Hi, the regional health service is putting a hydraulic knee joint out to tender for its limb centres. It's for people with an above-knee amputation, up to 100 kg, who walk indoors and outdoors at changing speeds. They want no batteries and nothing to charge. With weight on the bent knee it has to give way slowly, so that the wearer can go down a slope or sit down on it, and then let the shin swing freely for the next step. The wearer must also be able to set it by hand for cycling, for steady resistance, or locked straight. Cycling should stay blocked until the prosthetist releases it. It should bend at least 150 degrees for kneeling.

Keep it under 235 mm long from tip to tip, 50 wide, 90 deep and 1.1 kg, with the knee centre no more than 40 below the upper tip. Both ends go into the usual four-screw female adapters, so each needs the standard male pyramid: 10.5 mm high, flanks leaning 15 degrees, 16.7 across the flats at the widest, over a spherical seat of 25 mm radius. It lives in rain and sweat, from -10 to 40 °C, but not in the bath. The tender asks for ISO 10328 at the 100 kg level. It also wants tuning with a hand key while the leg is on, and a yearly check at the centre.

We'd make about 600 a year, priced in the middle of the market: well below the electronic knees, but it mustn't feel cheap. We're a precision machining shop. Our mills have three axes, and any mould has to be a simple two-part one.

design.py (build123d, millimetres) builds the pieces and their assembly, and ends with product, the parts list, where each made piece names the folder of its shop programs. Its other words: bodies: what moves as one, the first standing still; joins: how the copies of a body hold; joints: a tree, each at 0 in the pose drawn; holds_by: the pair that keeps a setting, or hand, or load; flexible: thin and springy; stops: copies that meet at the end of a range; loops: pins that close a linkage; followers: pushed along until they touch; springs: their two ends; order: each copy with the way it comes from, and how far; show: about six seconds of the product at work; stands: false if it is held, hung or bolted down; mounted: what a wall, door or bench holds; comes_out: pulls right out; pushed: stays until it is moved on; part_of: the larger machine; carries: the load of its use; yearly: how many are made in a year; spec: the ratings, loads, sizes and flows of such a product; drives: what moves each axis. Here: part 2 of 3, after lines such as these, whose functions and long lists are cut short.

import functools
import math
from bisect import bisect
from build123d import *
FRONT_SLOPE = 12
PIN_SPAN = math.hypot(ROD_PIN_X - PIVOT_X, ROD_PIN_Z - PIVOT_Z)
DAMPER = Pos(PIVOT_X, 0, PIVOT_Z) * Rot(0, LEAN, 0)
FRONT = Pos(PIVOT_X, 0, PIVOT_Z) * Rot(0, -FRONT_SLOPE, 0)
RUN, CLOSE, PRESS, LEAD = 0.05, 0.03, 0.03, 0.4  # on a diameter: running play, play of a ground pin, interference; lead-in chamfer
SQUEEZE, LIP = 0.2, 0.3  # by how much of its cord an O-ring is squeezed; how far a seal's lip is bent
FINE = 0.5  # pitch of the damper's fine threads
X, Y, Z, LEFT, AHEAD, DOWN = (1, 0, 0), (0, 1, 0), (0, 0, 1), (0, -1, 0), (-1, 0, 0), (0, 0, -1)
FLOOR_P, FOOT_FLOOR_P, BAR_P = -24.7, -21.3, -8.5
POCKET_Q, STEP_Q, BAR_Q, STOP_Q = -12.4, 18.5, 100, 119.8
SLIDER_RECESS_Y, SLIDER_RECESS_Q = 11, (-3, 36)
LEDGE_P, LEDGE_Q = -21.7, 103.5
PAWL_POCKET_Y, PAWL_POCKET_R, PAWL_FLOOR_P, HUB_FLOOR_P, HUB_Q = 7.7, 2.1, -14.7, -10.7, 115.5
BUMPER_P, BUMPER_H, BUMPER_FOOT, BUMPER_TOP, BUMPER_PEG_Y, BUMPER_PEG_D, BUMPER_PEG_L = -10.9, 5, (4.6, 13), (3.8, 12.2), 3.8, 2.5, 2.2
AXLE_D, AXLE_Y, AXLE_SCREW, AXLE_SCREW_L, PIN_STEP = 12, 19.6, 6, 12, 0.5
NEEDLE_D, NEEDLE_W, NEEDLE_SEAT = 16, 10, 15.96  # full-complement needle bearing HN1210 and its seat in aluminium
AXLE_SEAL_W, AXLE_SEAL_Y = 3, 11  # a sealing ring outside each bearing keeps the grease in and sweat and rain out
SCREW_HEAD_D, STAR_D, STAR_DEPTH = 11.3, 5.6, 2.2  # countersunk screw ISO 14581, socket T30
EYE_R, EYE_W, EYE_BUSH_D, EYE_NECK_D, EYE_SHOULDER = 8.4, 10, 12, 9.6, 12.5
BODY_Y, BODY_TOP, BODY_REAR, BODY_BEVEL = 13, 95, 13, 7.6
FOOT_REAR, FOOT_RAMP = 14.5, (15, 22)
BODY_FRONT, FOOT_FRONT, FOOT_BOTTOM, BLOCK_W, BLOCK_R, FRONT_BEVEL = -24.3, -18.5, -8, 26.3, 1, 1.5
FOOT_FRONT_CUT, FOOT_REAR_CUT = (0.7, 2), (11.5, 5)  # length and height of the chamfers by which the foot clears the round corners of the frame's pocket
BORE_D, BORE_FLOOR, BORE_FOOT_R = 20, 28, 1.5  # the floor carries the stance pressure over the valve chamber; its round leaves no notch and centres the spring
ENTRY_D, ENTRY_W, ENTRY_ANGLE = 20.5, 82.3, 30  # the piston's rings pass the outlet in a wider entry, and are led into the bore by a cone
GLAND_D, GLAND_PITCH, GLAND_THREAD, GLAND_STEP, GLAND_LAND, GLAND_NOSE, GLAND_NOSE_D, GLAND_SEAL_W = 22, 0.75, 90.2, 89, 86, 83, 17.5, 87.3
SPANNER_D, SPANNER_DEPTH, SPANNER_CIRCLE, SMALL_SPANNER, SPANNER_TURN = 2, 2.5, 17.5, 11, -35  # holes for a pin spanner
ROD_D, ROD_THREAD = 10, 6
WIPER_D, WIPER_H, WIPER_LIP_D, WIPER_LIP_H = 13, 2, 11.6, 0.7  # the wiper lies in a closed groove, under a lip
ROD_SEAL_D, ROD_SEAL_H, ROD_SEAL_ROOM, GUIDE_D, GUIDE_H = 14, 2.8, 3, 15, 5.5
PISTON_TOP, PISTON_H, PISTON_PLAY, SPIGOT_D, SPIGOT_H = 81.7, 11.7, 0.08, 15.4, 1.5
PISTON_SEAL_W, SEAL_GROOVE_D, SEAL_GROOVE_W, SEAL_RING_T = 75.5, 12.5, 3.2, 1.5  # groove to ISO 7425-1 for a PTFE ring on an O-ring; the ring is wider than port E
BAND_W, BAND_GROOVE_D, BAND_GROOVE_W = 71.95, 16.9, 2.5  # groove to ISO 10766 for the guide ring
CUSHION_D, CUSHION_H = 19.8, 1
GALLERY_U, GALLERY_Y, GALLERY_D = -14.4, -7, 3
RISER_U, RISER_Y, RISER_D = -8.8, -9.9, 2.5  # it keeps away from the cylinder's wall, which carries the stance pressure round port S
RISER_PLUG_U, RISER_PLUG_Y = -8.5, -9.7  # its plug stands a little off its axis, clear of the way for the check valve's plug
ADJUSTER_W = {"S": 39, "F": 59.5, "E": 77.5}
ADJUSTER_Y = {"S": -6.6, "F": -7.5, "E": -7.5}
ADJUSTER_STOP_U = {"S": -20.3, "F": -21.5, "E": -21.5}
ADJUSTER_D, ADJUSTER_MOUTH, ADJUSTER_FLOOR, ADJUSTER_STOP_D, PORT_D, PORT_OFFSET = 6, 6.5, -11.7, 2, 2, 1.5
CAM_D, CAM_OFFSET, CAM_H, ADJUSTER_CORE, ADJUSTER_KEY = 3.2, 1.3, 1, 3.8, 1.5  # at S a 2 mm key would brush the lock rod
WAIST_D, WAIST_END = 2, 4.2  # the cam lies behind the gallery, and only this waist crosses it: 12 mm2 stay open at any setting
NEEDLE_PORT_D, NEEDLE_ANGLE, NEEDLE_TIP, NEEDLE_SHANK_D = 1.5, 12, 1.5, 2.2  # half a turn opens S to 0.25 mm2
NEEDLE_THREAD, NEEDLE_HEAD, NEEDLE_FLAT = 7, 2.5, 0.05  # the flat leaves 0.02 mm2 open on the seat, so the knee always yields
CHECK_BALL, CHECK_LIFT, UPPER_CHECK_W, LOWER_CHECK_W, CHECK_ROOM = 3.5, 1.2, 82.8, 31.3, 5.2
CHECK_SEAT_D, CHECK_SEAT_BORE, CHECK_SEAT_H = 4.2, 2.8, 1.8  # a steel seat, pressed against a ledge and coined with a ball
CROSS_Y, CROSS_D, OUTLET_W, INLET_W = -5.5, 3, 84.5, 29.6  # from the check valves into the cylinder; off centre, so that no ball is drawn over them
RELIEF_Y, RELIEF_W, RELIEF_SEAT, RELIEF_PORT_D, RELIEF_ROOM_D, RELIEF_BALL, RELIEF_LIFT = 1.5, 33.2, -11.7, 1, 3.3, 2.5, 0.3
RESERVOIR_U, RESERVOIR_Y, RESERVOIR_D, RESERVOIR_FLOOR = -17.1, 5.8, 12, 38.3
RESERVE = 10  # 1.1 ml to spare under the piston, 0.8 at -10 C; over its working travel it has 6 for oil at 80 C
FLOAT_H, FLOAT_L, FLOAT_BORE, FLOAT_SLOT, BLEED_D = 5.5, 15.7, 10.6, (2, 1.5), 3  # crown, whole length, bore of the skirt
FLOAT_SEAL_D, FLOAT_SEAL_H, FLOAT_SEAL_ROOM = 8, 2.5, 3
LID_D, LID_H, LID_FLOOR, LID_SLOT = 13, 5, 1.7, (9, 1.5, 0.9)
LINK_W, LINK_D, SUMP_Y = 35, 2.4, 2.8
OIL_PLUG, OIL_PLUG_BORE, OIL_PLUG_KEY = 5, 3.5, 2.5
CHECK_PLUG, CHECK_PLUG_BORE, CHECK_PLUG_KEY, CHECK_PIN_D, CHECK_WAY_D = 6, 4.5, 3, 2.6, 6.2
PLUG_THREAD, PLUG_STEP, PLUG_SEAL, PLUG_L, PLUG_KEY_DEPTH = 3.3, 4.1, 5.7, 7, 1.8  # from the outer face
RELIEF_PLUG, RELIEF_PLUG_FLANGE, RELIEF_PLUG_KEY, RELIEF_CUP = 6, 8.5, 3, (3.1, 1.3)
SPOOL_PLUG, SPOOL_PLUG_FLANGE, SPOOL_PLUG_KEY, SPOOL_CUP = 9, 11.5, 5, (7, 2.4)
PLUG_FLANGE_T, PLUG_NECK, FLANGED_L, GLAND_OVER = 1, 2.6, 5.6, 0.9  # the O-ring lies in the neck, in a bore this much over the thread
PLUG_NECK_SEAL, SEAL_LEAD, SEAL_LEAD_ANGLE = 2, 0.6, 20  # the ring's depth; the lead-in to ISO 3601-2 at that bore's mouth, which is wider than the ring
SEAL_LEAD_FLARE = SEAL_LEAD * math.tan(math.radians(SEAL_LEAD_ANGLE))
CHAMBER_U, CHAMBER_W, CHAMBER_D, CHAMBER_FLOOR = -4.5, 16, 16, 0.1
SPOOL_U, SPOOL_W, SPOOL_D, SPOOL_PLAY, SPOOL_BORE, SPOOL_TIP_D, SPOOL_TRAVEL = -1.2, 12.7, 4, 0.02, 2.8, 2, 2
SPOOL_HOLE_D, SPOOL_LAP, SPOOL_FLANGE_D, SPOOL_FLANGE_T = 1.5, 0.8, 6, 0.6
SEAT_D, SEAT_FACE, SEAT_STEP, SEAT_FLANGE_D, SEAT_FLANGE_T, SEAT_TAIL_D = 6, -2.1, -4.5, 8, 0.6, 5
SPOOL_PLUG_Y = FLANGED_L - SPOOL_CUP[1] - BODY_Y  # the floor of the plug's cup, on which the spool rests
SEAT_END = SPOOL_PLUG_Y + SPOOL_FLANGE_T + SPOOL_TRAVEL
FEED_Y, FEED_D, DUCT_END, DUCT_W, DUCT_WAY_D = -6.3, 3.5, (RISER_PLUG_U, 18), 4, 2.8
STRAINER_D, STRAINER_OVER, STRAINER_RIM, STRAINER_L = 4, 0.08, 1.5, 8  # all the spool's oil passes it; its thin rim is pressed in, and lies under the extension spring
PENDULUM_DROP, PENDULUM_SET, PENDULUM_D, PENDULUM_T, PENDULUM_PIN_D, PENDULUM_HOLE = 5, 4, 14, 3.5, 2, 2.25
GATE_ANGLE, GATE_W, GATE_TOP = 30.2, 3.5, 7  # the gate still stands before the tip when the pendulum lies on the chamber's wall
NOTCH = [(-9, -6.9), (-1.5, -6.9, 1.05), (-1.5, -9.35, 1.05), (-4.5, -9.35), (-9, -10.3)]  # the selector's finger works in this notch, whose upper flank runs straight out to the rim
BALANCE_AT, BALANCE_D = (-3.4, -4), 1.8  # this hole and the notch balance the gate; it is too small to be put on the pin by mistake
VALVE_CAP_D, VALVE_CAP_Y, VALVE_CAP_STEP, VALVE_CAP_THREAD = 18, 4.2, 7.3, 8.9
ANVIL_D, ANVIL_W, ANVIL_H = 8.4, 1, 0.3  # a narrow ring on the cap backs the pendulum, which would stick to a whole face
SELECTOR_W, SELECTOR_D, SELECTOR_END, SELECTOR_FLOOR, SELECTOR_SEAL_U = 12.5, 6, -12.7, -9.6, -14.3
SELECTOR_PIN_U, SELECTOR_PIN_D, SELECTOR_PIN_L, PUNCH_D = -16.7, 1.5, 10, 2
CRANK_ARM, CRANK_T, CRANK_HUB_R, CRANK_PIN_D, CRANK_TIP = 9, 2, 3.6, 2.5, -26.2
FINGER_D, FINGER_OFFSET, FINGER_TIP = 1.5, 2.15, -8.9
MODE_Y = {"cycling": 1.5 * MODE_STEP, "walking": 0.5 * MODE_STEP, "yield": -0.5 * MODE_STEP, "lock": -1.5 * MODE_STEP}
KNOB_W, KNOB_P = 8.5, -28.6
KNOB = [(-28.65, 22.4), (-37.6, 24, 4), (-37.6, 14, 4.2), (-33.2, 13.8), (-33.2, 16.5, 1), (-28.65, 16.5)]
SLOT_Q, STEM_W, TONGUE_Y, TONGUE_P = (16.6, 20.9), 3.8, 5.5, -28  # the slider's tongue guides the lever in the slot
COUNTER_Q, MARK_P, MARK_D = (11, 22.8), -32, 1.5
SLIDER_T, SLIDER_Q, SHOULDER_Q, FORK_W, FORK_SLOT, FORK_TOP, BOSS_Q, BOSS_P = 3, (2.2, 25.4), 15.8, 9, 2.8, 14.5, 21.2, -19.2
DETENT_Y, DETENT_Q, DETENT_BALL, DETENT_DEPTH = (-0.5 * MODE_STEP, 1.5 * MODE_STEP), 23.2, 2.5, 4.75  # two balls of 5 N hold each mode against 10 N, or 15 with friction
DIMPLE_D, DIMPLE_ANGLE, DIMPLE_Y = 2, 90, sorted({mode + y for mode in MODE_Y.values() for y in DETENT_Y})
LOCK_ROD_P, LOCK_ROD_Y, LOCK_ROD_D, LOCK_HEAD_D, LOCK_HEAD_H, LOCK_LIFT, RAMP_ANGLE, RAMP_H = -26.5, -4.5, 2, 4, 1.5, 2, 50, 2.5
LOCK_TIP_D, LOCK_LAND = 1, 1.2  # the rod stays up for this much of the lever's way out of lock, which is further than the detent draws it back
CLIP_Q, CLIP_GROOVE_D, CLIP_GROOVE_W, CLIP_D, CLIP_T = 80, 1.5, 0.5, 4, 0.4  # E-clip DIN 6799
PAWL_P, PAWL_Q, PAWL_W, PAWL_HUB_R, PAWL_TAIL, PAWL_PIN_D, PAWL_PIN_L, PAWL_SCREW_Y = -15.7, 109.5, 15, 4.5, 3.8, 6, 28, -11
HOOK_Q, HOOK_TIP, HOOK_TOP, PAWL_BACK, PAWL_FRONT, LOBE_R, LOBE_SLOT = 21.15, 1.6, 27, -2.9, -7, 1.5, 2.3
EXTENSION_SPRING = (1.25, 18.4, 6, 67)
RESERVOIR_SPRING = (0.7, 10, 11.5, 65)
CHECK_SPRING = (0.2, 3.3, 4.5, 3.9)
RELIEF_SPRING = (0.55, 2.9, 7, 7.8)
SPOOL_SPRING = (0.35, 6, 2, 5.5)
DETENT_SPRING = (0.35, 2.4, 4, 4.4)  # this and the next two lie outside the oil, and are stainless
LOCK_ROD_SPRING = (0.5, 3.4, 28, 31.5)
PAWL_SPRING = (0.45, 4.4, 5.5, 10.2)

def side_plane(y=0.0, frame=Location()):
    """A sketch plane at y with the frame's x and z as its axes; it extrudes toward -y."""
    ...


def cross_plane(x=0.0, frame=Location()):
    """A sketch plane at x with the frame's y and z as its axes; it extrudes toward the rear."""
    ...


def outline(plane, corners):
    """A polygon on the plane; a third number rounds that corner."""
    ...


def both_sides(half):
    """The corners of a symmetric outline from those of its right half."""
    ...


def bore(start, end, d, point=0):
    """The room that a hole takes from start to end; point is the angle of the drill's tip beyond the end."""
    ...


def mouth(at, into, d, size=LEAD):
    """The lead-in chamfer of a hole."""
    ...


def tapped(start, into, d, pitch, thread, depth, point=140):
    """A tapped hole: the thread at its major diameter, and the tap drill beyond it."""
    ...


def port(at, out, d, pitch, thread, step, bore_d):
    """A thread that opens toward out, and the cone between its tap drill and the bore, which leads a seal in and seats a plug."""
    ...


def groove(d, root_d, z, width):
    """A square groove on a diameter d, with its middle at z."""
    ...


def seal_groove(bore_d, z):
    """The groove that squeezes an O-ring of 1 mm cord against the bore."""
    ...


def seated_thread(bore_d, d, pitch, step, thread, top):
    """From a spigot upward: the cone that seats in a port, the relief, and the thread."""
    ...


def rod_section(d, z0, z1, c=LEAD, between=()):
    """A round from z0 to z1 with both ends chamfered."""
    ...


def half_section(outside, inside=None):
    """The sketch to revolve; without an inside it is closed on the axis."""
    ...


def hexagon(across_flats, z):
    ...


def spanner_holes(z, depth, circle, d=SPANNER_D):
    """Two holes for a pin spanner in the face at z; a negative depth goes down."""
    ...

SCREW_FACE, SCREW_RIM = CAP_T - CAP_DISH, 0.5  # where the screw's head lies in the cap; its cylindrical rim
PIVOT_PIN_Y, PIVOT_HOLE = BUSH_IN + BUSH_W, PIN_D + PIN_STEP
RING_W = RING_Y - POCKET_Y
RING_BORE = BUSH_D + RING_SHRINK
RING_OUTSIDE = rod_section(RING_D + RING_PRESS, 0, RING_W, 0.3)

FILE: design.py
RING_INSIDE = [(RING_BORE / 2, 0), (RING_BORE / 2, RING_W - LEAD), (RING_BORE / 2 + LEAD, RING_W)]


def make_pivot_ring():
    with BuildPart() as ring:
        revolve(half_section(RING_OUTSIDE, RING_INSIDE), Axis.Z)
    return ring.part


# ---- Damper
PENDULUM_U = CHAMBER_U - PENDULUM_DROP * math.sin(math.radians(PENDULUM_SET))
PENDULUM_W = CHAMBER_W + PENDULUM_DROP * math.cos(math.radians(PENDULUM_SET))
PENDULUM_PIN_Y, PENDULUM_PIN_L, PENDULUM_Y = -4.3, 8, (CHAMBER_FLOOR + VALVE_CAP_Y - ANVIL_H - PENDULUM_T) / 2
SELECTOR_PIN_W, SELECTOR_MOUTH_U = SELECTOR_W + SELECTOR_D / 2, SELECTOR_PIN_U + SELECTOR_PIN_D / 2 + 0.2  # its O-ring passes the pin's hole in a wider mouth
PORTS = {"S": (0, 0, -6, NEEDLE_PORT_D), "F": (-PORT_OFFSET, 0, RISER_U, PORT_D), "E": (0, PORT_OFFSET, -5, PORT_D)}  # off the adjuster's axis in y and w, end, diameter
MOUTH_U = {name: u + ADJUSTER_STOP_D / 2 + 0.2 for name, u in ADJUSTER_STOP_U.items()}  # the wider mouth takes the O-ring past the stop screw's hole
LOWER_PLUG_W, RISER_TOP = LOWER_CHECK_W - CHECK_ROOM - PLUG_L, ADJUSTER_W["F"] + 1
# The mouth of each plug's port, and the way in which it opens
OIL_PORTS = [((GALLERY_U, BODY_Y, LINK_W), Y), ((RISER_PLUG_U, RISER_PLUG_Y, FOOT_BOTTOM), DOWN), ((BODY_FRONT, CROSS_Y, OUTLET_W), AHEAD), ((BODY_FRONT, CROSS_Y, INLET_W), AHEAD)]
CHECK_PORTS = [((GALLERY_U, GALLERY_Y, UPPER_CHECK_W + CHECK_ROOM + PLUG_L), Z), ((GALLERY_U, GALLERY_Y, LOWER_PLUG_W), DOWN)]
RELIEF_PORT, SPOOL_PORT, LID_PORT = ((BODY_FRONT, RELIEF_Y, RELIEF_W), AHEAD), ((SPOOL_U, -BODY_Y, SPOOL_W), LEFT), ((RESERVOIR_U, RESERVOIR_Y, BODY_TOP), Z)
OIL_PORT_DEPTH, FLANGED_THREAD, RELIEF_DRILL = PLUG_L + 0.7, FLANGED_L + 0.8, FLANGED_L + 1.6
OIL_PORT_POINTS = [118, 0, 118, 118]  # the riser's port has a flat floor, on which its drill starts square
BODY_PROFILE = [(BODY_FRONT, BODY_TOP), (BODY_FRONT, BLOCK_W), (FOOT_FRONT, BLOCK_W, BLOCK_R),
                (FOOT_FRONT, FOOT_BOTTOM + FOOT_FRONT_CUT[1]), (FOOT_FRONT + FOOT_FRONT_CUT[0], FOOT_BOTTOM),
                (FOOT_REAR - FOOT_REAR_CUT[0], FOOT_BOTTOM), (FOOT_REAR, FOOT_BOTTOM + FOOT_REAR_CUT[1]),
                (FOOT_REAR, FOOT_RAMP[0]), (BODY_REAR, FOOT_RAMP[1]), (BODY_REAR, BODY_TOP)]
BEVEL_LINE = [(FOOT_REAR, FOOT_BOTTOM - 1), (FOOT_REAR, FOOT_RAMP[0]), (BODY_REAR, FOOT_RAMP[1]), (BODY_REAR, BODY_TOP + 1)]


def inside(place, depth):
    """The point at this depth in a port."""
    return Vector(place[0]) - Vector(place[1]) * depth


def flanged_port(place, d, flange_d, depth):
    """The seat of a plug's flange, the bore of its O-ring with the lead-in, and its thread."""
    into, radius = -Vector(place[1]), (d + GLAND_OVER) / 2
    lead_in = Solid.make_cone(radius + SEAL_LEAD_FLARE, radius, SEAL_LEAD, Plane(inside(place, PLUG_FLANGE_T), z_dir=into))
    return [bore(place[0], inside(place, PLUG_FLANGE_T), flange_d + 0.2), lead_in, bore(place[0], inside(place, PLUG_NECK), 2 * radius),
            *tapped(place[0], into, d, FINE, FLANGED_THREAD, depth, 0)]


def cylinder_room():
    """The cylinder's bore with its rounded foot."""
    with BuildPart() as room:
        revolve(half_section([(BORE_D / 2, BORE_FLOOR, BORE_FOOT_R), (BORE_D / 2, BODY_TOP)]), Axis.Z)
    return room.part

def oil_ways():
    """Every bore and drilling of the damper body but the pivot's."""
    def along_w(u, y, w0, w1, d, point=0):
        return bore((u, y, w0), (u, y, w1), d, point)

    def along_u(y, w, u0, u1, d, point=0):
        return bore((u0, y, w), (u1, y, w), d, point)

    def along_y(u, w, y0, y1, d, point=0):
        return bore((u, y0, w), (u, y1, w), d, point)

    top, gallery, chamber, feed, selector_pin = BODY_TOP, (GALLERY_U, GALLERY_Y), (CHAMBER_U, CHAMBER_W), (SPOOL_U, FEED_Y), (SELECTOR_PIN_U, SELECTOR_PIN_W)
    cylinder = [cylinder_room(), along_w(0, 0, top, ENTRY_W, ENTRY_D, 2 * ENTRY_ANGLE),
                *port((0, 0, top), Z, GLAND_D, GLAND_PITCH, top - GLAND_THREAD, top - GLAND_STEP, ENTRY_D)]
    store = [along_w(RESERVOIR_U, RESERVOIR_Y, top, RESERVOIR_FLOOR, RESERVOIR_D), *port(*LID_PORT, LID_D, FINE, PLUG_THREAD, PLUG_STEP, RESERVOIR_D),
             along_w(GALLERY_U, SUMP_Y, RESERVOIR_FLOOR, RELIEF_W, LINK_D, 118), along_y(GALLERY_U, LINK_W, BODY_Y, GALLERY_Y, LINK_D, 118)]
    plugs = [way for place, point in zip(OIL_PORTS, OIL_PORT_POINTS)
             for way in (*port(*place, OIL_PLUG, FINE, PLUG_THREAD, PLUG_STEP, OIL_PLUG_BORE), bore(place[0], inside(place, OIL_PORT_DEPTH), OIL_PLUG_BORE, point))]
    checks = [along_w(*gallery, top, FOOT_BOTTOM, GALLERY_D), along_w(*gallery, FOOT_BOTTOM, LOWER_PLUG_W, CHECK_WAY_D),
              *[along_u(CROSS_Y, w, BODY_FRONT, -5, CROSS_D) for w in (OUTLET_W, INLET_W)]]
    for place in CHECK_PORTS:
        checks += [*port(*place, CHECK_PLUG, FINE, PLUG_THREAD, PLUG_STEP, CHECK_PLUG_BORE), bore(place[0], inside(place, PLUG_L + CHECK_ROOM), CHECK_PLUG_BORE),
                   bore(place[0], inside(place, PLUG_L + CHECK_ROOM + CHECK_SEAT_H), CHECK_SEAT_D)]
    relief = [*flanged_port(RELIEF_PORT, RELIEF_PLUG, RELIEF_PLUG_FLANGE, RELIEF_DRILL), along_u(RELIEF_Y, RELIEF_W, BODY_FRONT, RELIEF_SEAT, RELIEF_ROOM_D),
              along_u(RELIEF_Y, RELIEF_W, RELIEF_SEAT, -9, RELIEF_PORT_D)]
    stance = [along_w(*feed, BORE_FLOOR, SPOOL_W + 2, FEED_D), along_w(*feed, BORE_FLOOR, BORE_FLOOR - STRAINER_RIM, STRAINER_D, 118),
              along_y(SPOOL_U, SPOOL_W, -BODY_Y, CHAMBER_FLOOR, SEAT_D), *flanged_port(SPOOL_PORT, SPOOL_PLUG, SPOOL_PLUG_FLANGE, BODY_Y + SEAT_STEP),
              along_y(*DUCT_END, CHAMBER_FLOOR, RISER_Y, DUCT_WAY_D, 118), along_w(RISER_U, RISER_Y, FOOT_BOTTOM, RISER_TOP, RISER_D, 118),
              along_y(*chamber, BODY_Y, CHAMBER_FLOOR, CHAMBER_D), *port((CHAMBER_U, BODY_Y, CHAMBER_W), Y, VALVE_CAP_D, 1, BODY_Y - VALVE_CAP_THREAD, BODY_Y - VALVE_CAP_STEP, CHAMBER_D),
              along_y(PENDULUM_U, PENDULUM_W, CHAMBER_FLOOR, PENDULUM_PIN_Y - 0.6, PENDULUM_PIN_D, 118)]
    selector = [along_u(0, SELECTOR_W, FOOT_FRONT, SELECTOR_FLOOR, SELECTOR_D), along_u(0, SELECTOR_W, FOOT_FRONT, SELECTOR_MOUTH_U, ADJUSTER_MOUTH, 118),
                along_y(*selector_pin, BODY_Y, -BODY_Y, SELECTOR_PIN_D), *[along_y(*selector_pin, s * BODY_Y, s * SELECTOR_PIN_L / 2, PUNCH_D, 118) for s in (1, -1)]]
    ways = [*cylinder, *store, *plugs, *checks, *relief, *stance, *selector, along_u(ADJUSTER_Y["S"], ADJUSTER_W["S"], BODY_FRONT, BODY_FRONT + NEEDLE_HEAD + 1, NEEDLE_THREAD)]
    for name, w in ADJUSTER_W.items():
        y, (aside, above, port_end, port_d) = ADJUSTER_Y[name], PORTS[name]
        ways += [along_u(y, w, BODY_FRONT, ADJUSTER_FLOOR, ADJUSTER_D), along_u(y, w, BODY_FRONT, MOUTH_U[name], ADJUSTER_MOUTH, 118),
                 along_u(y + aside, w + above, ADJUSTER_FLOOR, port_end, port_d, 118), along_y(ADJUSTER_STOP_U[name], w, -BODY_Y, y, ADJUSTER_STOP_D)]
    return ways


def make_damper_body():
    with BuildPart() as body:
        extrude(outline(Plane.XZ, BODY_PROFILE), BODY_Y, both=True)
        for s in (1, -1):
            bevel = [Wire.make_polygon([(u + 1, s * (BODY_Y - BODY_BEVEL - 1), w), (u + 1, s * (BODY_Y + 1), w), (u - BODY_BEVEL - 1, s * (BODY_Y + 1), w)]) for u, w in BEVEL_LINE]
            add(Solid.make_loft(bevel, ruled=True), mode=Mode.SUBTRACT)
            corner = [(BODY_FRONT, s * (BODY_Y - FRONT_BEVEL)), (BODY_FRONT, s * BODY_Y), (BODY_FRONT + FRONT_BEVEL, s * BODY_Y)]
            extrude(outline(Plane.XY.offset(BLOCK_W - 1), corner), BODY_TOP, dir=(0, 0, 1), mode=Mode.SUBTRACT)
        add(oil_ways(), mode=Mode.SUBTRACT)
        with BuildSketch(side_plane(CHAMBER_FLOOR)):
            SlotCenterPoint(((SPOOL_U + DUCT_END[0]) / 2, (SPOOL_W + DUCT_END[1]) / 2), DUCT_END, DUCT_W)
        extrude(amount=CHAMBER_FLOOR - SEAT_FACE, mode=Mode.SUBTRACT)
        add([bore((0, -BODY_Y, 0), (0, BODY_Y, 0), PIVOT_HOLE), *[mouth((0, s * BODY_Y, 0), (0, -s, 0), PIVOT_HOLE) for s in (1, -1)]], mode=Mode.SUBTRACT)
    return body.part


GLAND_H = BODY_TOP - GLAND_NOSE
GLAND_OUTSIDE = [(r, w - GLAND_NOSE) for r, w in [
    (GLAND_NOSE_D / 2, GLAND_NOSE), (GLAND_NOSE_D / 2, GLAND_LAND - 0.3), (ENTRY_D / 2 - 0.3, GLAND_LAND - 0.3), ((ENTRY_D - RUN) / 2, GLAND_LAND),
    *seal_groove(ENTRY_D, GLAND_SEAL_W), *seated_thread(ENTRY_D, GLAND_D, GLAND_PITCH, GLAND_STEP, GLAND_THREAD, BODY_TOP)]]
WIPER_Z = GLAND_H - WIPER_LIP_H - WIPER_H
GLAND_INSIDE = [(GUIDE_D / 2 + 0.3, 0), (GUIDE_D / 2, 0.3), (GUIDE_D / 2, GUIDE_H), (ROD_SEAL_D / 2, GUIDE_H), (ROD_SEAL_D / 2, GUIDE_H + ROD_SEAL_ROOM),
                (ROD_D / 2 + RUN, GUIDE_H + ROD_SEAL_ROOM), (ROD_D / 2 + RUN, WIPER_Z), (WIPER_D / 2, WIPER_Z), (WIPER_D / 2, WIPER_Z + WIPER_H),
                (WIPER_LIP_D / 2, WIPER_Z + WIPER_H), (WIPER_LIP_D / 2, GLAND_H)]


def make_gland():
    with BuildPart() as gland:
        revolve(half_section(GLAND_OUTSIDE, GLAND_INSIDE), Axis.Z)
        add(spanner_holes(GLAND_H, -SPANNER_DEPTH, SPANNER_CIRCLE), mode=Mode.SUBTRACT)
    return gland.part


GUIDE_OUTSIDE = rod_section(GUIDE_D + PRESS, 0, GUIDE_H, 0.3)
GUIDE_BORE = ROD_D + RUN  # pressing in closes it to size
GUIDE_INSIDE = [(GUIDE_BORE / 2 + 0.3, 0), (GUIDE_BORE / 2, 0.3), (GUIDE_BORE / 2, GUIDE_H)]


def make_rod_guide():
    with BuildPart() as guide:
        revolve(half_section(GUIDE_OUTSIDE, GUIDE_INSIDE), Axis.Z)
    return guide.part


ROD_L, ROD_STUD, ROD_RELIEF, ROD_TAP, ROD_DRILL = round(PIN_SPAN - EYE_SHOULDER - PISTON_TOP, 2), 10, 2, 11, 14


def stud_section(shoulder):
    """An M6 stud with its relief, hanging under a shoulder."""
    root = ROD_THREAD / 2 - 0.65
    return [(root, shoulder - ROD_STUD), (ROD_THREAD / 2, shoulder - ROD_STUD + 0.65), (ROD_THREAD / 2, shoulder - ROD_RELIEF), (root, shoulder - ROD_RELIEF), (root, shoulder)]


ROD_SECTION = [*stud_section(0), *rod_section(ROD_D - CLOSE, 0, ROD_L, 0.3)]


def make_piston_rod():
    with BuildPart() as rod:
        revolve(half_section(ROD_SECTION), Axis.Z)
        add(tapped((0, 0, ROD_L), (0, 0, -1), ROD_THREAD, 1, ROD_TAP, ROD_DRILL), mode=Mode.SUBTRACT)
    return rod.part


EYE_NECK_TOP = -math.sqrt(EYE_R**2 - (EYE_NECK_D / 2) ** 2)
EYE_SHANK = [*stud_section(-EYE_SHOULDER), (EYE_NECK_D / 2, -EYE_SHOULDER), (EYE_NECK_D / 2, EYE_NECK_TOP)]


def make_rod_eye():
    with BuildPart() as eye:
        Sphere(EYE_R)
        revolve(half_section(EYE_SHANK), Axis.Z)
        Box(3 * EYE_R, EYE_W, 6 * EYE_R, mode=Mode.INTERSECT)
        add(bore((0, -EYE_R, 0), (0, EYE_R, 0), EYE_BUSH_D), mode=Mode.SUBTRACT)
    return eye.part


PISTON_D = BORE_D - PISTON_PLAY
PISTON_OUTSIDE = [(SPIGOT_D / 2 - LEAD, -PISTON_H - SPIGOT_H), (SPIGOT_D / 2, LEAD - PISTON_H - SPIGOT_H), (SPIGOT_D / 2, -PISTON_H),
                  (PISTON_D / 2 - 0.2, -PISTON_H), (PISTON_D / 2, 0.2 - PISTON_H), *groove(PISTON_D, BAND_GROOVE_D, BAND_W - PISTON_TOP, BAND_GROOVE_W),
                  *groove(PISTON_D, SEAL_GROOVE_D, PISTON_SEAL_W - PISTON_TOP, SEAL_GROOVE_W), (PISTON_D / 2, -CUSHION_H), (CUSHION_D / 2, 0)]


def make_piston():  # over the last ten degrees its upper land narrows port E to 0.3 mm2, which takes nine tenths of a brisk swing's energy
    with BuildPart() as piston:
        revolve(half_section(PISTON_OUTSIDE), Axis.Z)
        bottom = -PISTON_H - SPIGOT_H
        add([bore((0, 0, 0), (0, 0, bottom), ROD_THREAD), *spanner_holes(bottom, SPANNER_DEPTH, SMALL_SPANNER)], mode=Mode.SUBTRACT)
    return piston.part


FLOAT_D = RESERVOIR_D - PISTON_PLAY
FLOAT_OUTSIDE = rod_section(FLOAT_D, 0, FLOAT_L, 0.2, groove(FLOAT_D, FLOAT_SEAL_D, FLOAT_H / 2, FLOAT_SEAL_ROOM))
FLOAT_INSIDE = [(BLEED_D / 2, 0), (BLEED_D / 2, FLOAT_H), (FLOAT_BORE / 2, FLOAT_H), (FLOAT_BORE / 2, FLOAT_L)]


def make_reservoir_piston():  # a long skirt guides it and its spring; air and spare oil leave through its thread, while a tube key holds it by the slots
    with BuildPart() as piston:
        revolve(half_section(FLOAT_OUTSIDE, FLOAT_INSIDE), Axis.Z)
        with Locations((0, 0, FLOAT_L)):
            Box(RESERVOIR_D, FLOAT_SLOT[0], 2 * FLOAT_SLOT[1], mode=Mode.SUBTRACT)
    return piston.part


LID_SECTION = [((RESERVOIR_D - RUN) / 2, -LID_H), *seated_thread(RESERVOIR_D, LID_D, FINE, -PLUG_STEP, -PLUG_THREAD, 0)]


def make_reservoir_lid():  # the air under it works with the spring; with the lid off, the piston's depth shows the oil level
    with BuildPart() as lid:
        revolve(half_section(LID_SECTION), Axis.Z)
        add(bore((0, 0, -LID_H), (0, 0, -LID_FLOOR), FLOAT_BORE), mode=Mode.SUBTRACT)
        with BuildSketch():
            SlotOverall(*LID_SLOT[:2])
        extrude(amount=-LID_SLOT[2], mode=Mode.SUBTRACT)
    return lid.part


def cone_plug_section(d, bore_d):
    """From the inner end to the outer face at 0: spigot with its O-ring, cone and thread."""
    r = (bore_d - RUN) / 2
    return [(r - 0.2, -PLUG_L), (r, 0.2 - PLUG_L), *seal_groove(bore_d, -PLUG_SEAL), *seated_thread(bore_d, d, FINE, -PLUG_STEP, -PLUG_THREAD, 0)]


def flanged_plug_section(d, flange_d):
    """From the inner end to the outer face at 0: thread, the neck for its O-ring, and flange."""
    neck = (d + GLAND_OVER) / 2 - (1 - SQUEEZE)
    return [(d / 2 - 0.3, -FLANGED_L), (d / 2, 0.3 - FLANGED_L), (d / 2, -PLUG_NECK), (neck, -PLUG_NECK), (neck, -PLUG_FLANGE_T),
            (flange_d / 2, -PLUG_FLANGE_T), (flange_d / 2, -0.2), (flange_d / 2 - 0.2, 0)]


BALL_LIFT = math.sqrt(CHECK_BALL**2 - CHECK_SEAT_BORE**2) / 2
CHECK_PIN_END = BALL_LIFT + CHECK_BALL / 2 + CHECK_LIFT - CHECK_ROOM - PLUG_L
OIL_PLUG_SECTION = cone_plug_section(OIL_PLUG, OIL_PLUG_BORE)
CHECK_PLUG_SECTION = [(CHECK_PIN_D / 2 - 0.2, CHECK_PIN_END), (CHECK_PIN_D / 2, CHECK_PIN_END + 0.2), (CHECK_PIN_D / 2, -PLUG_L), *cone_plug_section(CHECK_PLUG, CHECK_PLUG_BORE)]
RELIEF_PLUG_SECTION, SPOOL_PLUG_SECTION = flanged_plug_section(RELIEF_PLUG, RELIEF_PLUG_FLANGE), flanged_plug_section(SPOOL_PLUG, SPOOL_PLUG_FLANGE)
PLUG_PILOT = PLUG_KEY_DEPTH + 0.3


def screw_plug(section, key, cup=None):
    with BuildPart() as plug:
        revolve(half_section(section), Axis.Z)
        extrude(hexagon(key, 0), -PLUG_KEY_DEPTH, mode=Mode.SUBTRACT)
        add(bore((0, 0, 0), (0, 0, -PLUG_PILOT), key), mode=Mode.SUBTRACT)
        if cup:
            add(bore((0, 0, -FLANGED_L), (0, 0, cup[1] - FLANGED_L), cup[0]), mode=Mode.SUBTRACT)
    return plug.part


def make_oil_plug():
    return screw_plug(OIL_PLUG_SECTION, OIL_PLUG_KEY)


def make_check_plug():  # its pin centres the spring and stops the ball
    return screw_plug(CHECK_PLUG_SECTION, CHECK_PLUG_KEY)


def make_relief_plug():
    return screw_plug(RELIEF_PLUG_SECTION, RELIEF_PLUG_KEY, RELIEF_CUP)


def make_spool_plug():
    return screw_plug(SPOOL_PLUG_SECTION, SPOOL_PLUG_KEY, SPOOL_CUP)


CHECK_SEAT_OUTSIDE = [(CHECK_SEAT_D / 2 - 0.15, -CHECK_SEAT_H), ((CHECK_SEAT_D + PRESS) / 2, 0.6 - CHECK_SEAT_H), ((CHECK_SEAT_D + PRESS) / 2, 0)]
CHECK_SEAT_INSIDE = [(CHECK_SEAT_BORE / 2, -CHECK_SEAT_H), (CHECK_SEAT_BORE / 2, 0)]


def make_check_seat():  # the pressure that shuts the ball holds it on its ledge
    with BuildPart() as seat:
        revolve(half_section(CHECK_SEAT_OUTSIDE, CHECK_SEAT_INSIDE), Axis.Z)
    return seat.part


ADJUSTER_L = ADJUSTER_FLOOR - BODY_FRONT - 0.15
ADJUSTER_NECK = ADJUSTER_FLOOR - ADJUSTER_STOP_U["E"] - ADJUSTER_STOP_D / 2 - 2 * RUN
ADJUSTER_SEAL, LUG_X, KEY_DEPTH = 6.4, ADJUSTER_STOP_D / 2 + 0.02, 2.5
ADJUSTER_R, LUG_R = (ADJUSTER_D - RUN) / 2, ADJUSTER_MOUTH / 2 - RUN
CAM_CUT = CAM_H + 0.1
ADJUSTER_SECTION = [(ADJUSTER_R, 0), *groove(2 * ADJUSTER_R, WAIST_D, (CAM_H + WAIST_END) / 2, WAIST_END - CAM_H), *seal_groove(ADJUSTER_D, ADJUSTER_SEAL),
                    (ADJUSTER_R, ADJUSTER_NECK), (LUG_R, ADJUSTER_NECK), (LUG_R, ADJUSTER_L)]


def key_socket(top):
    """The room that the hexagon key and its pilot hole take."""
    return [Solid.extrude(hexagon(ADJUSTER_KEY, top).face(), (0, 0, -KEY_DEPTH)), bore((0, 0, top), (0, 0, top - KEY_DEPTH - 1), ADJUSTER_KEY, 118)]


def adjuster(cam_centre):
    """Half a turn slides the eccentric end over the port; the stop screw meets the lug at both ends and keeps the adjuster in."""
    with BuildPart() as spool:
        revolve(half_section(ADJUSTER_SECTION), Axis.Z)
        with BuildSketch():
            Circle(ADJUSTER_D)
            with Locations(cam_centre):
                Circle(CAM_D / 2, mode=Mode.SUBTRACT)
        extrude(amount=CAM_CUT, mode=Mode.SUBTRACT)
        with BuildSketch(Plane.XY.offset(ADJUSTER_NECK)):
            with Locations((LUG_X, 0)):
                Rectangle(ADJUSTER_D, 2 * ADJUSTER_D, align=(Align.MAX, Align.CENTER))
            Circle(ADJUSTER_CORE / 2, mode=Mode.SUBTRACT)
        extrude(amount=ADJUSTER_L, mode=Mode.SUBTRACT)
        add(key_socket(ADJUSTER_L), mode=Mode.SUBTRACT)
    return spool.part


def make_extension_adjuster():
    return adjuster((CAM_OFFSET, 0))


def make_flexion_adjuster():
    return adjuster((0, -CAM_OFFSET))


NEEDLE_SLOPE, NEEDLE_LIFT, NEEDLE_SHANK = math.tan(math.radians(NEEDLE_ANGLE)), FINE / 2, WAIST_END
NEEDLE_L, NEEDLE_NECK = ADJUSTER_FLOOR - BODY_FRONT - NEEDLE_LIFT, ADJUSTER_FLOOR - ADJUSTER_STOP_U["S"] - ADJUSTER_STOP_D / 2 - NEEDLE_LIFT
NEEDLE_FLANK = ADJUSTER_R - ADJUSTER_CORE / 2  # the stop screw's point meets this flank of 45 degrees half way up
NEEDLE_SEAL = (NEEDLE_SHANK + NEEDLE_NECK - NEEDLE_FLANK / 2) / 2
NEEDLE_SECTION = [(NEEDLE_PORT_D / 2 - NEEDLE_TIP * NEEDLE_SLOPE, -NEEDLE_TIP), (NEEDLE_SHANK_D / 2, (NEEDLE_SHANK_D - NEEDLE_PORT_D) / 2 / NEEDLE_SLOPE),
                  (NEEDLE_SHANK_D / 2, NEEDLE_SHANK), (ADJUSTER_R, NEEDLE_SHANK), *seal_groove(ADJUSTER_D, NEEDLE_SEAL),
                  (ADJUSTER_R, NEEDLE_NECK - NEEDLE_FLANK / 2), (ADJUSTER_CORE / 2, NEEDLE_NECK + NEEDLE_FLANK / 2), (ADJUSTER_CORE / 2, NEEDLE_L - NEEDLE_HEAD),
                  (NEEDLE_THREAD / 2, NEEDLE_L - NEEDLE_HEAD), (NEEDLE_THREAD / 2, NEEDLE_L - 0.3), (NEEDLE_THREAD / 2 - 0.3, NEEDLE_L)]
NEEDLE_FLAT_LINE = [(NEEDLE_PORT_D / 2 - NEEDLE_FLAT + z * NEEDLE_SLOPE, z) for z in (-NEEDLE_TIP - 0.5, NEEDLE_SHANK - 2)]


def make_stance_needle():  # on the bench it is seated and backed out half a turn, and the stop screw is run in to its flank and locked
    with BuildPart() as needle:
        revolve(half_section(NEEDLE_SECTION), Axis.Z)
        extrude(outline(Plane.XZ, [*NEEDLE_FLAT_LINE, (NEEDLE_SHANK_D, NEEDLE_FLAT_LINE[0][1])]), NEEDLE_SHANK_D, both=True, mode=Mode.SUBTRACT)
        add(key_socket(NEEDLE_L), mode=Mode.SUBTRACT)
    return needle.part


SEAT_OUTSIDE = [(SEAT_TAIL_D / 2, SEAT_END), (SEAT_TAIL_D / 2, SEAT_STEP - SEAT_FLANGE_T), (SEAT_FLANGE_D / 2, SEAT_STEP - SEAT_FLANGE_T), (SEAT_FLANGE_D / 2, SEAT_STEP),
                ((SEAT_D - RUN) / 2, SEAT_STEP), ((SEAT_D - RUN) / 2, SEAT_FACE - 0.3), ((SEAT_D - RUN) / 2 - 0.3, SEAT_FACE)]
SEAT_INSIDE = [(SPOOL_D / 2, SEAT_END), (SPOOL_D / 2, SEAT_FACE)]


def make_valve_seat():  # the spool's sleeve; it slips into a bore of its own and is bonded there
    with BuildPart() as seat:
        revolve(half_section(SEAT_OUTSIDE, SEAT_INSIDE), Axis.Z)
    return seat.part


SPOOL_R, SPOOL_COLLAR, SPOOL_TIP = (SPOOL_D - SPOOL_PLAY) / 2, SPOOL_PLUG_Y + SPOOL_FLANGE_T, CHAMBER_FLOOR - 0.1
SPOOL_HOLE_Y = SEAT_FACE - SPOOL_LAP - SPOOL_HOLE_D / 2
SPOOL_FLOOR, SPOOL_INLET_Y = SPOOL_HOLE_Y + 0.3, SPOOL_COLLAR + SPOOL_HOLE_D / 2 + 0.3
SPOOL_SECTION = [(SPOOL_FLANGE_D / 2, SPOOL_PLUG_Y), (SPOOL_FLANGE_D / 2, SPOOL_COLLAR), (SPOOL_R, SPOOL_COLLAR), (SPOOL_R, SEAT_FACE - 0.2), (SPOOL_R - 0.2, SEAT_FACE),
                 (SPOOL_TIP_D / 2, SEAT_FACE, 0.5), (SPOOL_TIP_D / 2, SPOOL_TIP)]
SPOOL_HOLES = [(SPOOL_HOLE_Y, (1, 0, 0)), (SPOOL_HOLE_Y, (0, 1, 0)), (SPOOL_INLET_Y, (1, 0, 0))]  # height and way of each cross drilling


def make_stance_spool():  # oil enters its hollow tail and leaves by four holes that face each other, so it takes no side force
    with BuildPart() as spool:
        revolve(half_section(SPOOL_SECTION), Axis.Z)
        add(bore((0, 0, SPOOL_PLUG_Y), (0, 0, SPOOL_FLOOR), SPOOL_BORE, 140), mode=Mode.SUBTRACT)
        for z, across in SPOOL_HOLES:
            add(bore(Vector(0, 0, z) - Vector(across) * SPOOL_D, Vector(0, 0, z) + Vector(across) * SPOOL_D, SPOOL_HOLE_D), mode=Mode.SUBTRACT)
    return spool.part


def make_pendulum():  # a disc hung off centre, with a gate for the spool's tip, a notch for the selector's finger and a balance hole
    with BuildPart() as pendulum:
        with BuildSketch(Plane.XZ):
            with Locations((0, -PENDULUM_DROP)):
                Circle(PENDULUM_D / 2)
            Circle(PENDULUM_HOLE / 2, mode=Mode.SUBTRACT)
            with Locations(BALANCE_AT):
                Circle(BALANCE_D / 2, mode=Mode.SUBTRACT)
            with Locations(Rot(0, 0, GATE_ANGLE) * Pos(0, -GATE_TOP - PENDULUM_D / 2)):
                SlotOverall(PENDULUM_D, GATE_W, rotation=90, mode=Mode.SUBTRACT)
        extrude(amount=-PENDULUM_T)
        extrude(outline(Plane.XZ, NOTCH), PENDULUM_T, dir=(0, 1, 0), mode=Mode.SUBTRACT)
    return pendulum.part


VALVE_CAP_H, VALVE_CAP_SEAL = BODY_Y - VALVE_CAP_Y, 1.5
VALVE_CAP_SECTION = [(ANVIL_D / 2 + ANVIL_W, -ANVIL_H), (ANVIL_D / 2 + ANVIL_W, 0), (CHAMBER_D / 2 - 0.3, 0), ((CHAMBER_D - RUN) / 2, 0.3),
                     *seal_groove(CHAMBER_D, VALVE_CAP_SEAL), *seated_thread(CHAMBER_D, VALVE_CAP_D, 1, VALVE_CAP_STEP - VALVE_CAP_Y, VALVE_CAP_THREAD - VALVE_CAP_Y, VALVE_CAP_H)]


def make_valve_cap():
    with BuildPart() as cap:
        revolve(half_section(VALVE_CAP_SECTION), Axis.Z)
        add([bore((0, 0, -ANVIL_H), (0, 0, 0), ANVIL_D), *spanner_holes(VALVE_CAP_H, -SPANNER_DEPTH, SMALL_SPANNER)], mode=Mode.SUBTRACT)
    return cap.part


CRANK_Z, SELECTOR_SEAL, SELECTOR_GROOVE = SELECTOR_END - FOOT_FRONT + 0.1, SELECTOR_END - SELECTOR_SEAL_U, SELECTOR_END - SELECTOR_PIN_U
SELECTOR_R, SELECTOR_ROOT = (SELECTOR_D - RUN) / 2, (SELECTOR_D - SELECTOR_PIN_D) / 2 - RUN
SELECTOR_SHAFT = [(SELECTOR_R, 0), *seal_groove(SELECTOR_D, SELECTOR_SEAL), (SELECTOR_R, SELECTOR_GROOVE - 0.8), (SELECTOR_ROOT, SELECTOR_GROOVE - 0.8),
                  (SELECTOR_ROOT, SELECTOR_GROOVE + 0.8), (LUG_R, SELECTOR_GROOVE + 0.8), (LUG_R, CRANK_Z)]

def make_selector():  # shaft, crank and the finger that works the pendulum
    with BuildPart() as selector:
        revolve(half_section(SELECTOR_SHAFT), Axis.Z)
        with BuildSketch(Plane.XY.offset(CRANK_Z)):
            Circle(CRANK_HUB_R)
            SlotCenterPoint((CRANK_ARM / 2, 0), (CRANK_ARM, 0), CRANK_PIN_D + 1)
        extrude(amount=CRANK_T)
        add([bore((CRANK_ARM, 0, CRANK_Z), (CRANK_ARM, 0, SELECTOR_END - CRANK_TIP), CRANK_PIN_D),
             bore((0, -FINGER_OFFSET, 0), (0, -FINGER_OFFSET, SELECTOR_END - FINGER_TIP), FINGER_D)])
    return selector.part


# ---- Mode lever and lock, along the sloping front
TONGUE_LOW, TONGUE_TOP, STEM_MID, STEM_Y = SLOT_Q[0] + RUN, SLOT_Q[1] - RUN, sum(SLOT_Q) / 2, (KNOB_W - STEM_W) / 2
SLIDER_P, SLIDER_Y = FLOOR_P + 0.15, SLIDER_RECESS_Y - MODE_Y["cycling"]
MARK_FLOOR, STEM_THREAD = 22, 5.8
TRACK_P, RAMP_SLOPE = LOCK_ROD_P + LOCK_ROD_D / 2 + 0.1, math.tan(math.radians(RAMP_ANGLE))


def make_mode_lever():
    nose = min(c[0] for c in KNOB)
    with BuildPart() as lever:
        extrude(outline(Plane.XZ, KNOB), KNOB_W / 2, both=True)
        plan = [(KNOB_P, -KNOB_W / 2), (KNOB_P, KNOB_W / 2), (nose, KNOB_W / 2, KNOB_W / 2 - 0.5), (nose, -KNOB_W / 2, KNOB_W / 2 - 0.5)]
        extrude(outline(Plane.XY, plan), 30, dir=(0, 0, 1), mode=Mode.INTERSECT)
        with BuildSketch(cross_plane(SLIDER_P)), Locations((STEM_Y, STEM_MID)):  # the stem keys into the slider's tongue
            Rectangle(STEM_W, TONGUE_TOP - TONGUE_LOW - 0.2)
        extrude(amount=KNOB[0][0] - SLIDER_P)
        add([bore((MARK_P, 0, 25), (MARK_P, 0, MARK_FLOOR), MARK_D, 118), *tapped((SLIDER_P, STEM_Y, STEM_MID), (-1, 0, 0), 2.5, 0.45, STEM_THREAD, STEM_THREAD + 1, 118)], mode=Mode.SUBTRACT)
    return lever.part


SLIDER_OUTLINE = both_sides([(FORK_W / 2, SLIDER_Q[0], 1), (FORK_W / 2, SHOULDER_Q, 1.5), (SLIDER_Y, SHOULDER_Q), (SLIDER_Y, SLIDER_Q[1], 1)])
RAMP_Y = LOCK_ROD_Y - MODE_Y["lock"] + LOCK_TIP_D / 2 - LOCK_LAND
RAMP = [(RAMP_Y, TONGUE_TOP), (RAMP_Y - RAMP_H / RAMP_SLOPE, TONGUE_TOP - RAMP_H, 1.5), (-TONGUE_Y, TONGUE_TOP - RAMP_H), (-TONGUE_Y, TONGUE_TOP)]


def make_slider():  # its fork holds the selector's crank however the damper rocks; the ramp on its tongue lifts the lock rod
    with BuildPart() as slider:
        extrude(outline(cross_plane(SLIDER_P), SLIDER_OUTLINE), BOSS_P - SLIDER_P, dir=(1, 0, 0))
        with Locations((SLIDER_P + SLIDER_T, 0, BOSS_Q)):
            Box(5, 20, 30, align=(Align.MIN, Align.CENTER, Align.MAX), mode=Mode.SUBTRACT)
        with BuildSketch(cross_plane(SLIDER_P)):
            with Locations((0, STEM_MID)):
                Rectangle(2 * TONGUE_Y, TONGUE_TOP - TONGUE_LOW)
            with Locations((STEM_Y, STEM_MID)):
                Rectangle(STEM_W + RUN, 2 * STEM_W, mode=Mode.SUBTRACT)
        extrude(amount=TONGUE_P - SLIDER_P)
        extrude(outline(cross_plane(TRACK_P), RAMP), TRACK_P - TONGUE_P, dir=(-1, 0, 0), mode=Mode.SUBTRACT)
        with BuildSketch(cross_plane(SLIDER_P)), Locations((0, FORK_TOP - 10)):
            SlotOverall(20, FORK_SLOT, rotation=90)
        extrude(amount=SLIDER_T, mode=Mode.SUBTRACT)
        add([bore((SLIDER_P, STEM_Y, STEM_MID), (BOSS_P, STEM_Y, STEM_MID), 2.7),
             *[bore((SLIDER_P, y, DETENT_Q), (SLIDER_P + DETENT_DEPTH, y, DETENT_Q), DETENT_BALL + 0.1) for y in DETENT_Y]], mode=Mode.SUBTRACT)
    return slider.part


LOCK_TIP_Q = TONGUE_TOP - LOCK_LIFT
LOCK_SHANK, LOCK_GROOVE = PAWL_Q + LOBE_R - LOCK_TIP_Q, CLIP_Q - LOCK_TIP_Q
LOCK_ROD_L = LOCK_SHANK + LOCK_HEAD_H
LOCK_ROD_SECTION = [(LOCK_TIP_D / 2, 0), (LOCK_ROD_D / 2, (LOCK_ROD_D - LOCK_TIP_D) / 2 * RAMP_SLOPE), (LOCK_ROD_D / 2, LOCK_GROOVE), (CLIP_GROOVE_D / 2, LOCK_GROOVE),
                    (CLIP_GROOVE_D / 2, LOCK_GROOVE + CLIP_GROOVE_W), (LOCK_ROD_D / 2, LOCK_GROOVE + CLIP_GROOVE_W), (LOCK_ROD_D / 2, LOCK_SHANK),
                    (LOCK_HEAD_D / 2, LOCK_SHANK), (LOCK_HEAD_D / 2, LOCK_ROD_L)]


def make_lock_rod():
    with BuildPart() as rod:
        revolve(half_section(LOCK_ROD_SECTION), Axis.Z)
    return rod.part


LOBE_X, TAIL_X = LOCK_ROD_P - PAWL_P, HUB_FLOOR_P - PAWL_P
LOBE_SLOT_X = LOBE_X + LOCK_ROD_D / 2 + 0.6
PAWL_SWING = math.degrees(math.asin(LOCK_LIFT / -LOBE_X))
HOOK_RISE = (HOOK_TIP - PAWL_BACK) * math.tan(math.radians(FRONT_SLOPE + 0.5 - PAWL_SWING))  # so that the hook lies flat on the tooth


def make_pawl():  # hooks over the head's tooth; open, its tail lies on the pocket's floor
    with BuildPart() as pawl:
        with BuildSketch(Plane.XZ) as side:
            Polygon((0, -PAWL_HUB_R), (TAIL_X, -PAWL_TAIL), (TAIL_X, 1 - PAWL_TAIL), (PAWL_HUB_R, 0), (PAWL_BACK, 0), (PAWL_BACK, HOOK_Q + HOOK_RISE), (HOOK_TIP, HOOK_Q),
                    (HOOK_TIP, HOOK_Q + 1), (PAWL_BACK, HOOK_TOP), (PAWL_FRONT + 2, HOOK_TOP), (PAWL_FRONT, HOOK_TOP - 4), (PAWL_FRONT, 0.5), (LOBE_X, LOBE_R), (LOBE_X, -LOBE_R),
                    (PAWL_FRONT - 1, -LOBE_R), (PAWL_BACK, -PAWL_HUB_R), align=None)
            Circle(PAWL_HUB_R)
            with Locations((LOBE_X, 0)):
                Circle(LOBE_R)
            for corner in ((PAWL_BACK, HOOK_Q), (PAWL_BACK, PAWL_HUB_R), (PAWL_FRONT, 0.5), (PAWL_FRONT - 1, -LOBE_R)):
                fillet(side.vertices().sort_by_distance((*corner, 0))[0], 1.6)
            Circle((PAWL_PIN_D + RUN) / 2, mode=Mode.SUBTRACT)
        extrude(amount=PAWL_W / 2, both=True)
        with Locations((LOBE_SLOT_X, LOCK_ROD_Y, 0)):
            Box(5, LOBE_SLOT, 4 * LOBE_R, align=(Align.MAX, Align.CENTER, Align.CENTER), mode=Mode.SUBTRACT)
    return pawl.part


def make_bumper():  # polyurethane of 55 Shore D
    with BuildPart() as bumper:
        for z, size in ((0, BUMPER_FOOT), (BUMPER_H, BUMPER_TOP)):
            with BuildSketch(Plane.XY.offset(z)):
                RectangleRounded(*size, size[0] / 2 - 0.8)
        loft()
        with Locations((0, BUMPER_PEG_Y, 0), (0, -BUMPER_PEG_Y, 0)):
            Cylinder(BUMPER_PEG_D / 2 + 0.1, BUMPER_PEG_L, align=(Align.CENTER, Align.CENTER, Align.MAX))
        chamfer(bumper.edges().group_by(Axis.Z)[0], LEAD)
    return bumper.part


# ---- Springs, drawn as tubes of their fitted length
def on_ball(ball, spring):
    """How far from a ball's centre the spring's end sits."""
    return math.sqrt((ball / 2) ** 2 - (spring[1] / 2 - spring[0]) ** 2)


RELIEF_BALL_U = RELIEF_SEAT - math.sqrt(RELIEF_BALL**2 - RELIEF_PORT_D**2) / 2
FLOAT_W, FLOAT_RATIO = RESERVOIR_FLOOR + RESERVE, (ROD_D / RESERVOIR_D) ** 2
DETENT_P = FLOOR_P - DIMPLE_D / 2 / math.tan(math.radians(DIMPLE_ANGLE / 2)) + DETENT_BALL / 2 / math.sin(math.radians(DIMPLE_ANGLE / 2))
EXTENSION_SEAT = BORE_FLOOR + BORE_FOOT_R - math.sqrt(BORE_FOOT_R**2 - (BORE_FOOT_R - (BORE_D - EXTENSION_SPRING[1]) / 2) ** 2)  # its rim lies in the round of the bore's foot
EXTENSION_FITTED = PISTON_TOP - PISTON_H - EXTENSION_SEAT
RESERVOIR_FITTED = BODY_TOP - LID_FLOOR - FLOAT_W - FLOAT_H
CHECK_FITTED = CHECK_ROOM - BALL_LIFT - on_ball(CHECK_BALL, CHECK_SPRING)
RELIEF_FITTED = RELIEF_BALL_U - on_ball(RELIEF_BALL, RELIEF_SPRING) - BODY_FRONT - FLANGED_L + RELIEF_CUP[1]
SPOOL_FITTED = SEAT_STEP - SEAT_FLANGE_T - SPOOL_COLLAR
DETENT_FITTED = SLIDER_P + DETENT_DEPTH - DETENT_P - on_ball(DETENT_BALL, DETENT_SPRING)
PAWL_FITTED = PAWL_Q - LOBE_R - LEDGE_Q
LOCK_ROD_FITTED = BAR_Q - CLIP_Q - CLIP_T


def tube(outside, inside, length):
    with BuildPart() as part:
        with BuildSketch():
            Circle(outside / 2)
            Circle(inside / 2, mode=Mode.SUBTRACT)
        extrude(amount=length)
    return part.part


def coil(spring, fitted):
    return tube(spring[1], spring[1] - 2 * spring[0], fitted)


def make_extension_spring():
    return coil(EXTENSION_SPRING, EXTENSION_FITTED)


def make_reservoir_spring():
    return coil(RESERVOIR_SPRING, RESERVOIR_FITTED)


def make_check_spring():
    return coil(CHECK_SPRING, CHECK_FITTED)


def make_relief_spring():
    return coil(RELIEF_SPRING, RELIEF_FITTED)


def make_spool_spring():
    return coil(SPOOL_SPRING, SPOOL_FITTED)


def make_detent_spring():
    return coil(DETENT_SPRING, DETENT_FITTED)


def make_pawl_spring():
    return coil(PAWL_SPRING, PAWL_FITTED)


def make_lock_rod_spring():
    return coil(LOCK_ROD_SPRING, LOCK_ROD_FITTED)


# ---- Bought parts
def screw(d, length, head_d=0.0, head_h=0.0, key=0.0, button=False):
    """A socket screw; without a head, a set screw."""
    tip = [(0.385 * d, -length), (d / 2, 0.12 * d - length), (d / 2, 0)]
    head = [(head_d / 2, 0), (head_d / 2, 0.2), (0.42 * head_d, 0.55 * head_h), (0.25 * head_d, head_h)] if button else [(head_d / 2, 0), (head_d / 2, 0.9 * head_h), (0.45 * head_d, head_h)]
    with BuildPart() as part:
        revolve(half_section(tip + (head if head_d else [])), Axis.Z)
        extrude(hexagon(key or d / 2, head_h), -0.4 * d, mode=Mode.SUBTRACT)
    return part.part


def make_axle_screw():
    cone = (SCREW_HEAD_D - AXLE_SCREW) / 2 + SCREW_RIM
    with BuildPart() as part:
        revolve(half_section([(AXLE_SCREW / 2 - 0.6, -AXLE_SCREW_L), (AXLE_SCREW / 2, 0.6 - AXLE_SCREW_L), (AXLE_SCREW / 2, -cone), (SCREW_HEAD_D / 2, -SCREW_RIM), (SCREW_HEAD_D / 2, 0)]), Axis.Z)
        with BuildSketch() as star:
            Circle(STAR_D / 2)
            with PolarLocations(0.56 * STAR_D, 6):
                Circle(0.2 * STAR_D, mode=Mode.SUBTRACT)
            fillet(star.vertices(), 0.3)
        extrude(amount=-STAR_DEPTH, mode=Mode.SUBTRACT)
        add(mouth((0, 0, 0), (0, 0, -1), STAR_D - 0.6, 0.6), mode=Mode.SUBTRACT)
    return part.part


def dowel(d, length):
    with BuildPart() as part:
        revolve(half_section(rod_section(d, 0, length, d / 10)), Axis.Z)
    return part.part


def make_pawl_pin():  # its thread takes a puller
    with BuildPart() as part:
        add(dowel(PAWL_PIN_D, PAWL_PIN_L))
        add(tapped((0, 0, PAWL_PIN_L), (0, 0, -1), 4, 0.7, 6, 10), mode=Mode.SUBTRACT)
    return part.part


def make_clip():
    with BuildPart() as part:
        add(tube(CLIP_D, CLIP_GROOVE_D, CLIP_T))
        Box(CLIP_D, 0.85 * CLIP_GROOVE_D, 2 * CLIP_T, align=(Align.MIN, Align.CENTER, Align.CENTER), mode=Mode.SUBTRACT)
    return part.part


def o_ring(bore_d, cord):
    with BuildPart() as part:
        Torus((bore_d + cord) / 2, cord / 2)
    return part.part


def ball(d):
    with BuildPart() as part:
        Sphere(d / 2)
    return part.part


def make_wiper():
    rod, neck, top = ROD_D / 2, WIPER_LIP_D / 2 - 0.1, WIPER_H + WIPER_LIP_H + 0.5
    with BuildPart() as part:
        revolve(half_section([(WIPER_D / 2, 0), (WIPER_D / 2, WIPER_H), (neck, WIPER_H), (neck, top - 0.5), (rod + 0.2, top)], [(rod + 0.1, 0), (rod + 0.1, WIPER_H), (rod - 0.1, top)]), Axis.Z)
    return part.part


def lip_seal(inner_d, outer_d, height):
    """A U-ring with its lips down, spread as they are before fitting."""
    r0, r1, knee = inner_d / 2, outer_d / 2, 0.6 * height
    with BuildPart() as part:
        revolve(half_section([((r0 + r1) / 2, knee), (r1 - LIP, 0), (r1 + LIP, LIP), (r1, knee), (r1, height)], [(r0 + LIP, 0), (r0 - LIP, LIP), (r0, knee), (r0, height)]), Axis.Z)
    return part.part


def make_axle_seal():  # a rubber ring on a steel core, with its lip outward
    rod, heel = AXLE_D / 2, AXLE_D / 2 + 1.2
    with BuildPart() as part:
        revolve(half_section([(NEEDLE_D / 2, 0), (NEEDLE_D / 2, AXLE_SEAL_W), (heel, AXLE_SEAL_W), (heel, 1)],
                             [(rod + 0.2, 0), (rod + 0.2, 1), (rod - LIP, AXLE_SEAL_W - 0.6), (rod + 0.3, AXLE_SEAL_W - 0.3)]), Axis.Z)
    return part.part


def make_strainer():  # rim and cage; the mesh in its two windows is left out
    top, tip = FEED_D / 2 - 0.15, FEED_D / 2 - 0.8
    with BuildPart() as part:
        revolve(half_section([(tip, -STRAINER_L), (top, -STRAINER_RIM), ((STRAINER_D + STRAINER_OVER) / 2, -STRAINER_RIM), ((STRAINER_D + STRAINER_OVER) / 2, 0)],
                             [(0, -STRAINER_L), (0, 0.5 - STRAINER_L), (tip - 0.3, 0.5 - STRAINER_L), (top - 0.3, -STRAINER_RIM), (top - 0.3, 0)]), Axis.Z)
        with Locations((0, 0, -STRAINER_RIM - 0.3)):
            Box(STRAINER_D, 1.6, STRAINER_L - STRAINER_RIM - 0.8, align=(Align.CENTER, Align.CENTER, Align.MAX), mode=Mode.SUBTRACT)
    return part.part


def make_guide_ring():  # cut through, so that it springs over the piston and traps no pressure
    with BuildPart() as part:
        add(tube(BORE_D - CLOSE, BAND_GROOVE_D, BAND_GROOVE_W - 0.1))
        Box(BORE_D, 1, 2 * BAND_GROOVE_W, align=(Align.MIN, Align.CENTER, Align.CENTER), mode=Mode.SUBTRACT)
    return part.part


def facing(at, way, x_way=None):
    """A place whose z points along way."""
    return Plane(at, x_dir=x_way, z_dir=way).location


def spot(frame, *point):
    return [round(v, 3) for v in (frame * Pos(*point)).position]


def way(frame, *direction):
    return [round(v, 5) for v in (frame * Pos(*direction)).position - frame.position]


LEVER_Y = MODE_Y["walking"]
LEVER = FRONT * Pos(0, LEVER_Y, 0)
CRANK_SINE = LEVER_Y / CRANK_ARM
SELECTOR = DAMPER * facing((SELECTOR_END, 0, SELECTOR_W), AHEAD, (0, CRANK_SINE, -math.sqrt(1 - CRANK_SINE**2)))
NEEDLE = DAMPER * facing((ADJUSTER_FLOOR, ADJUSTER_Y["S"], ADJUSTER_W["S"]), AHEAD, Z)  # as delivered: S at its most, F and E at their least
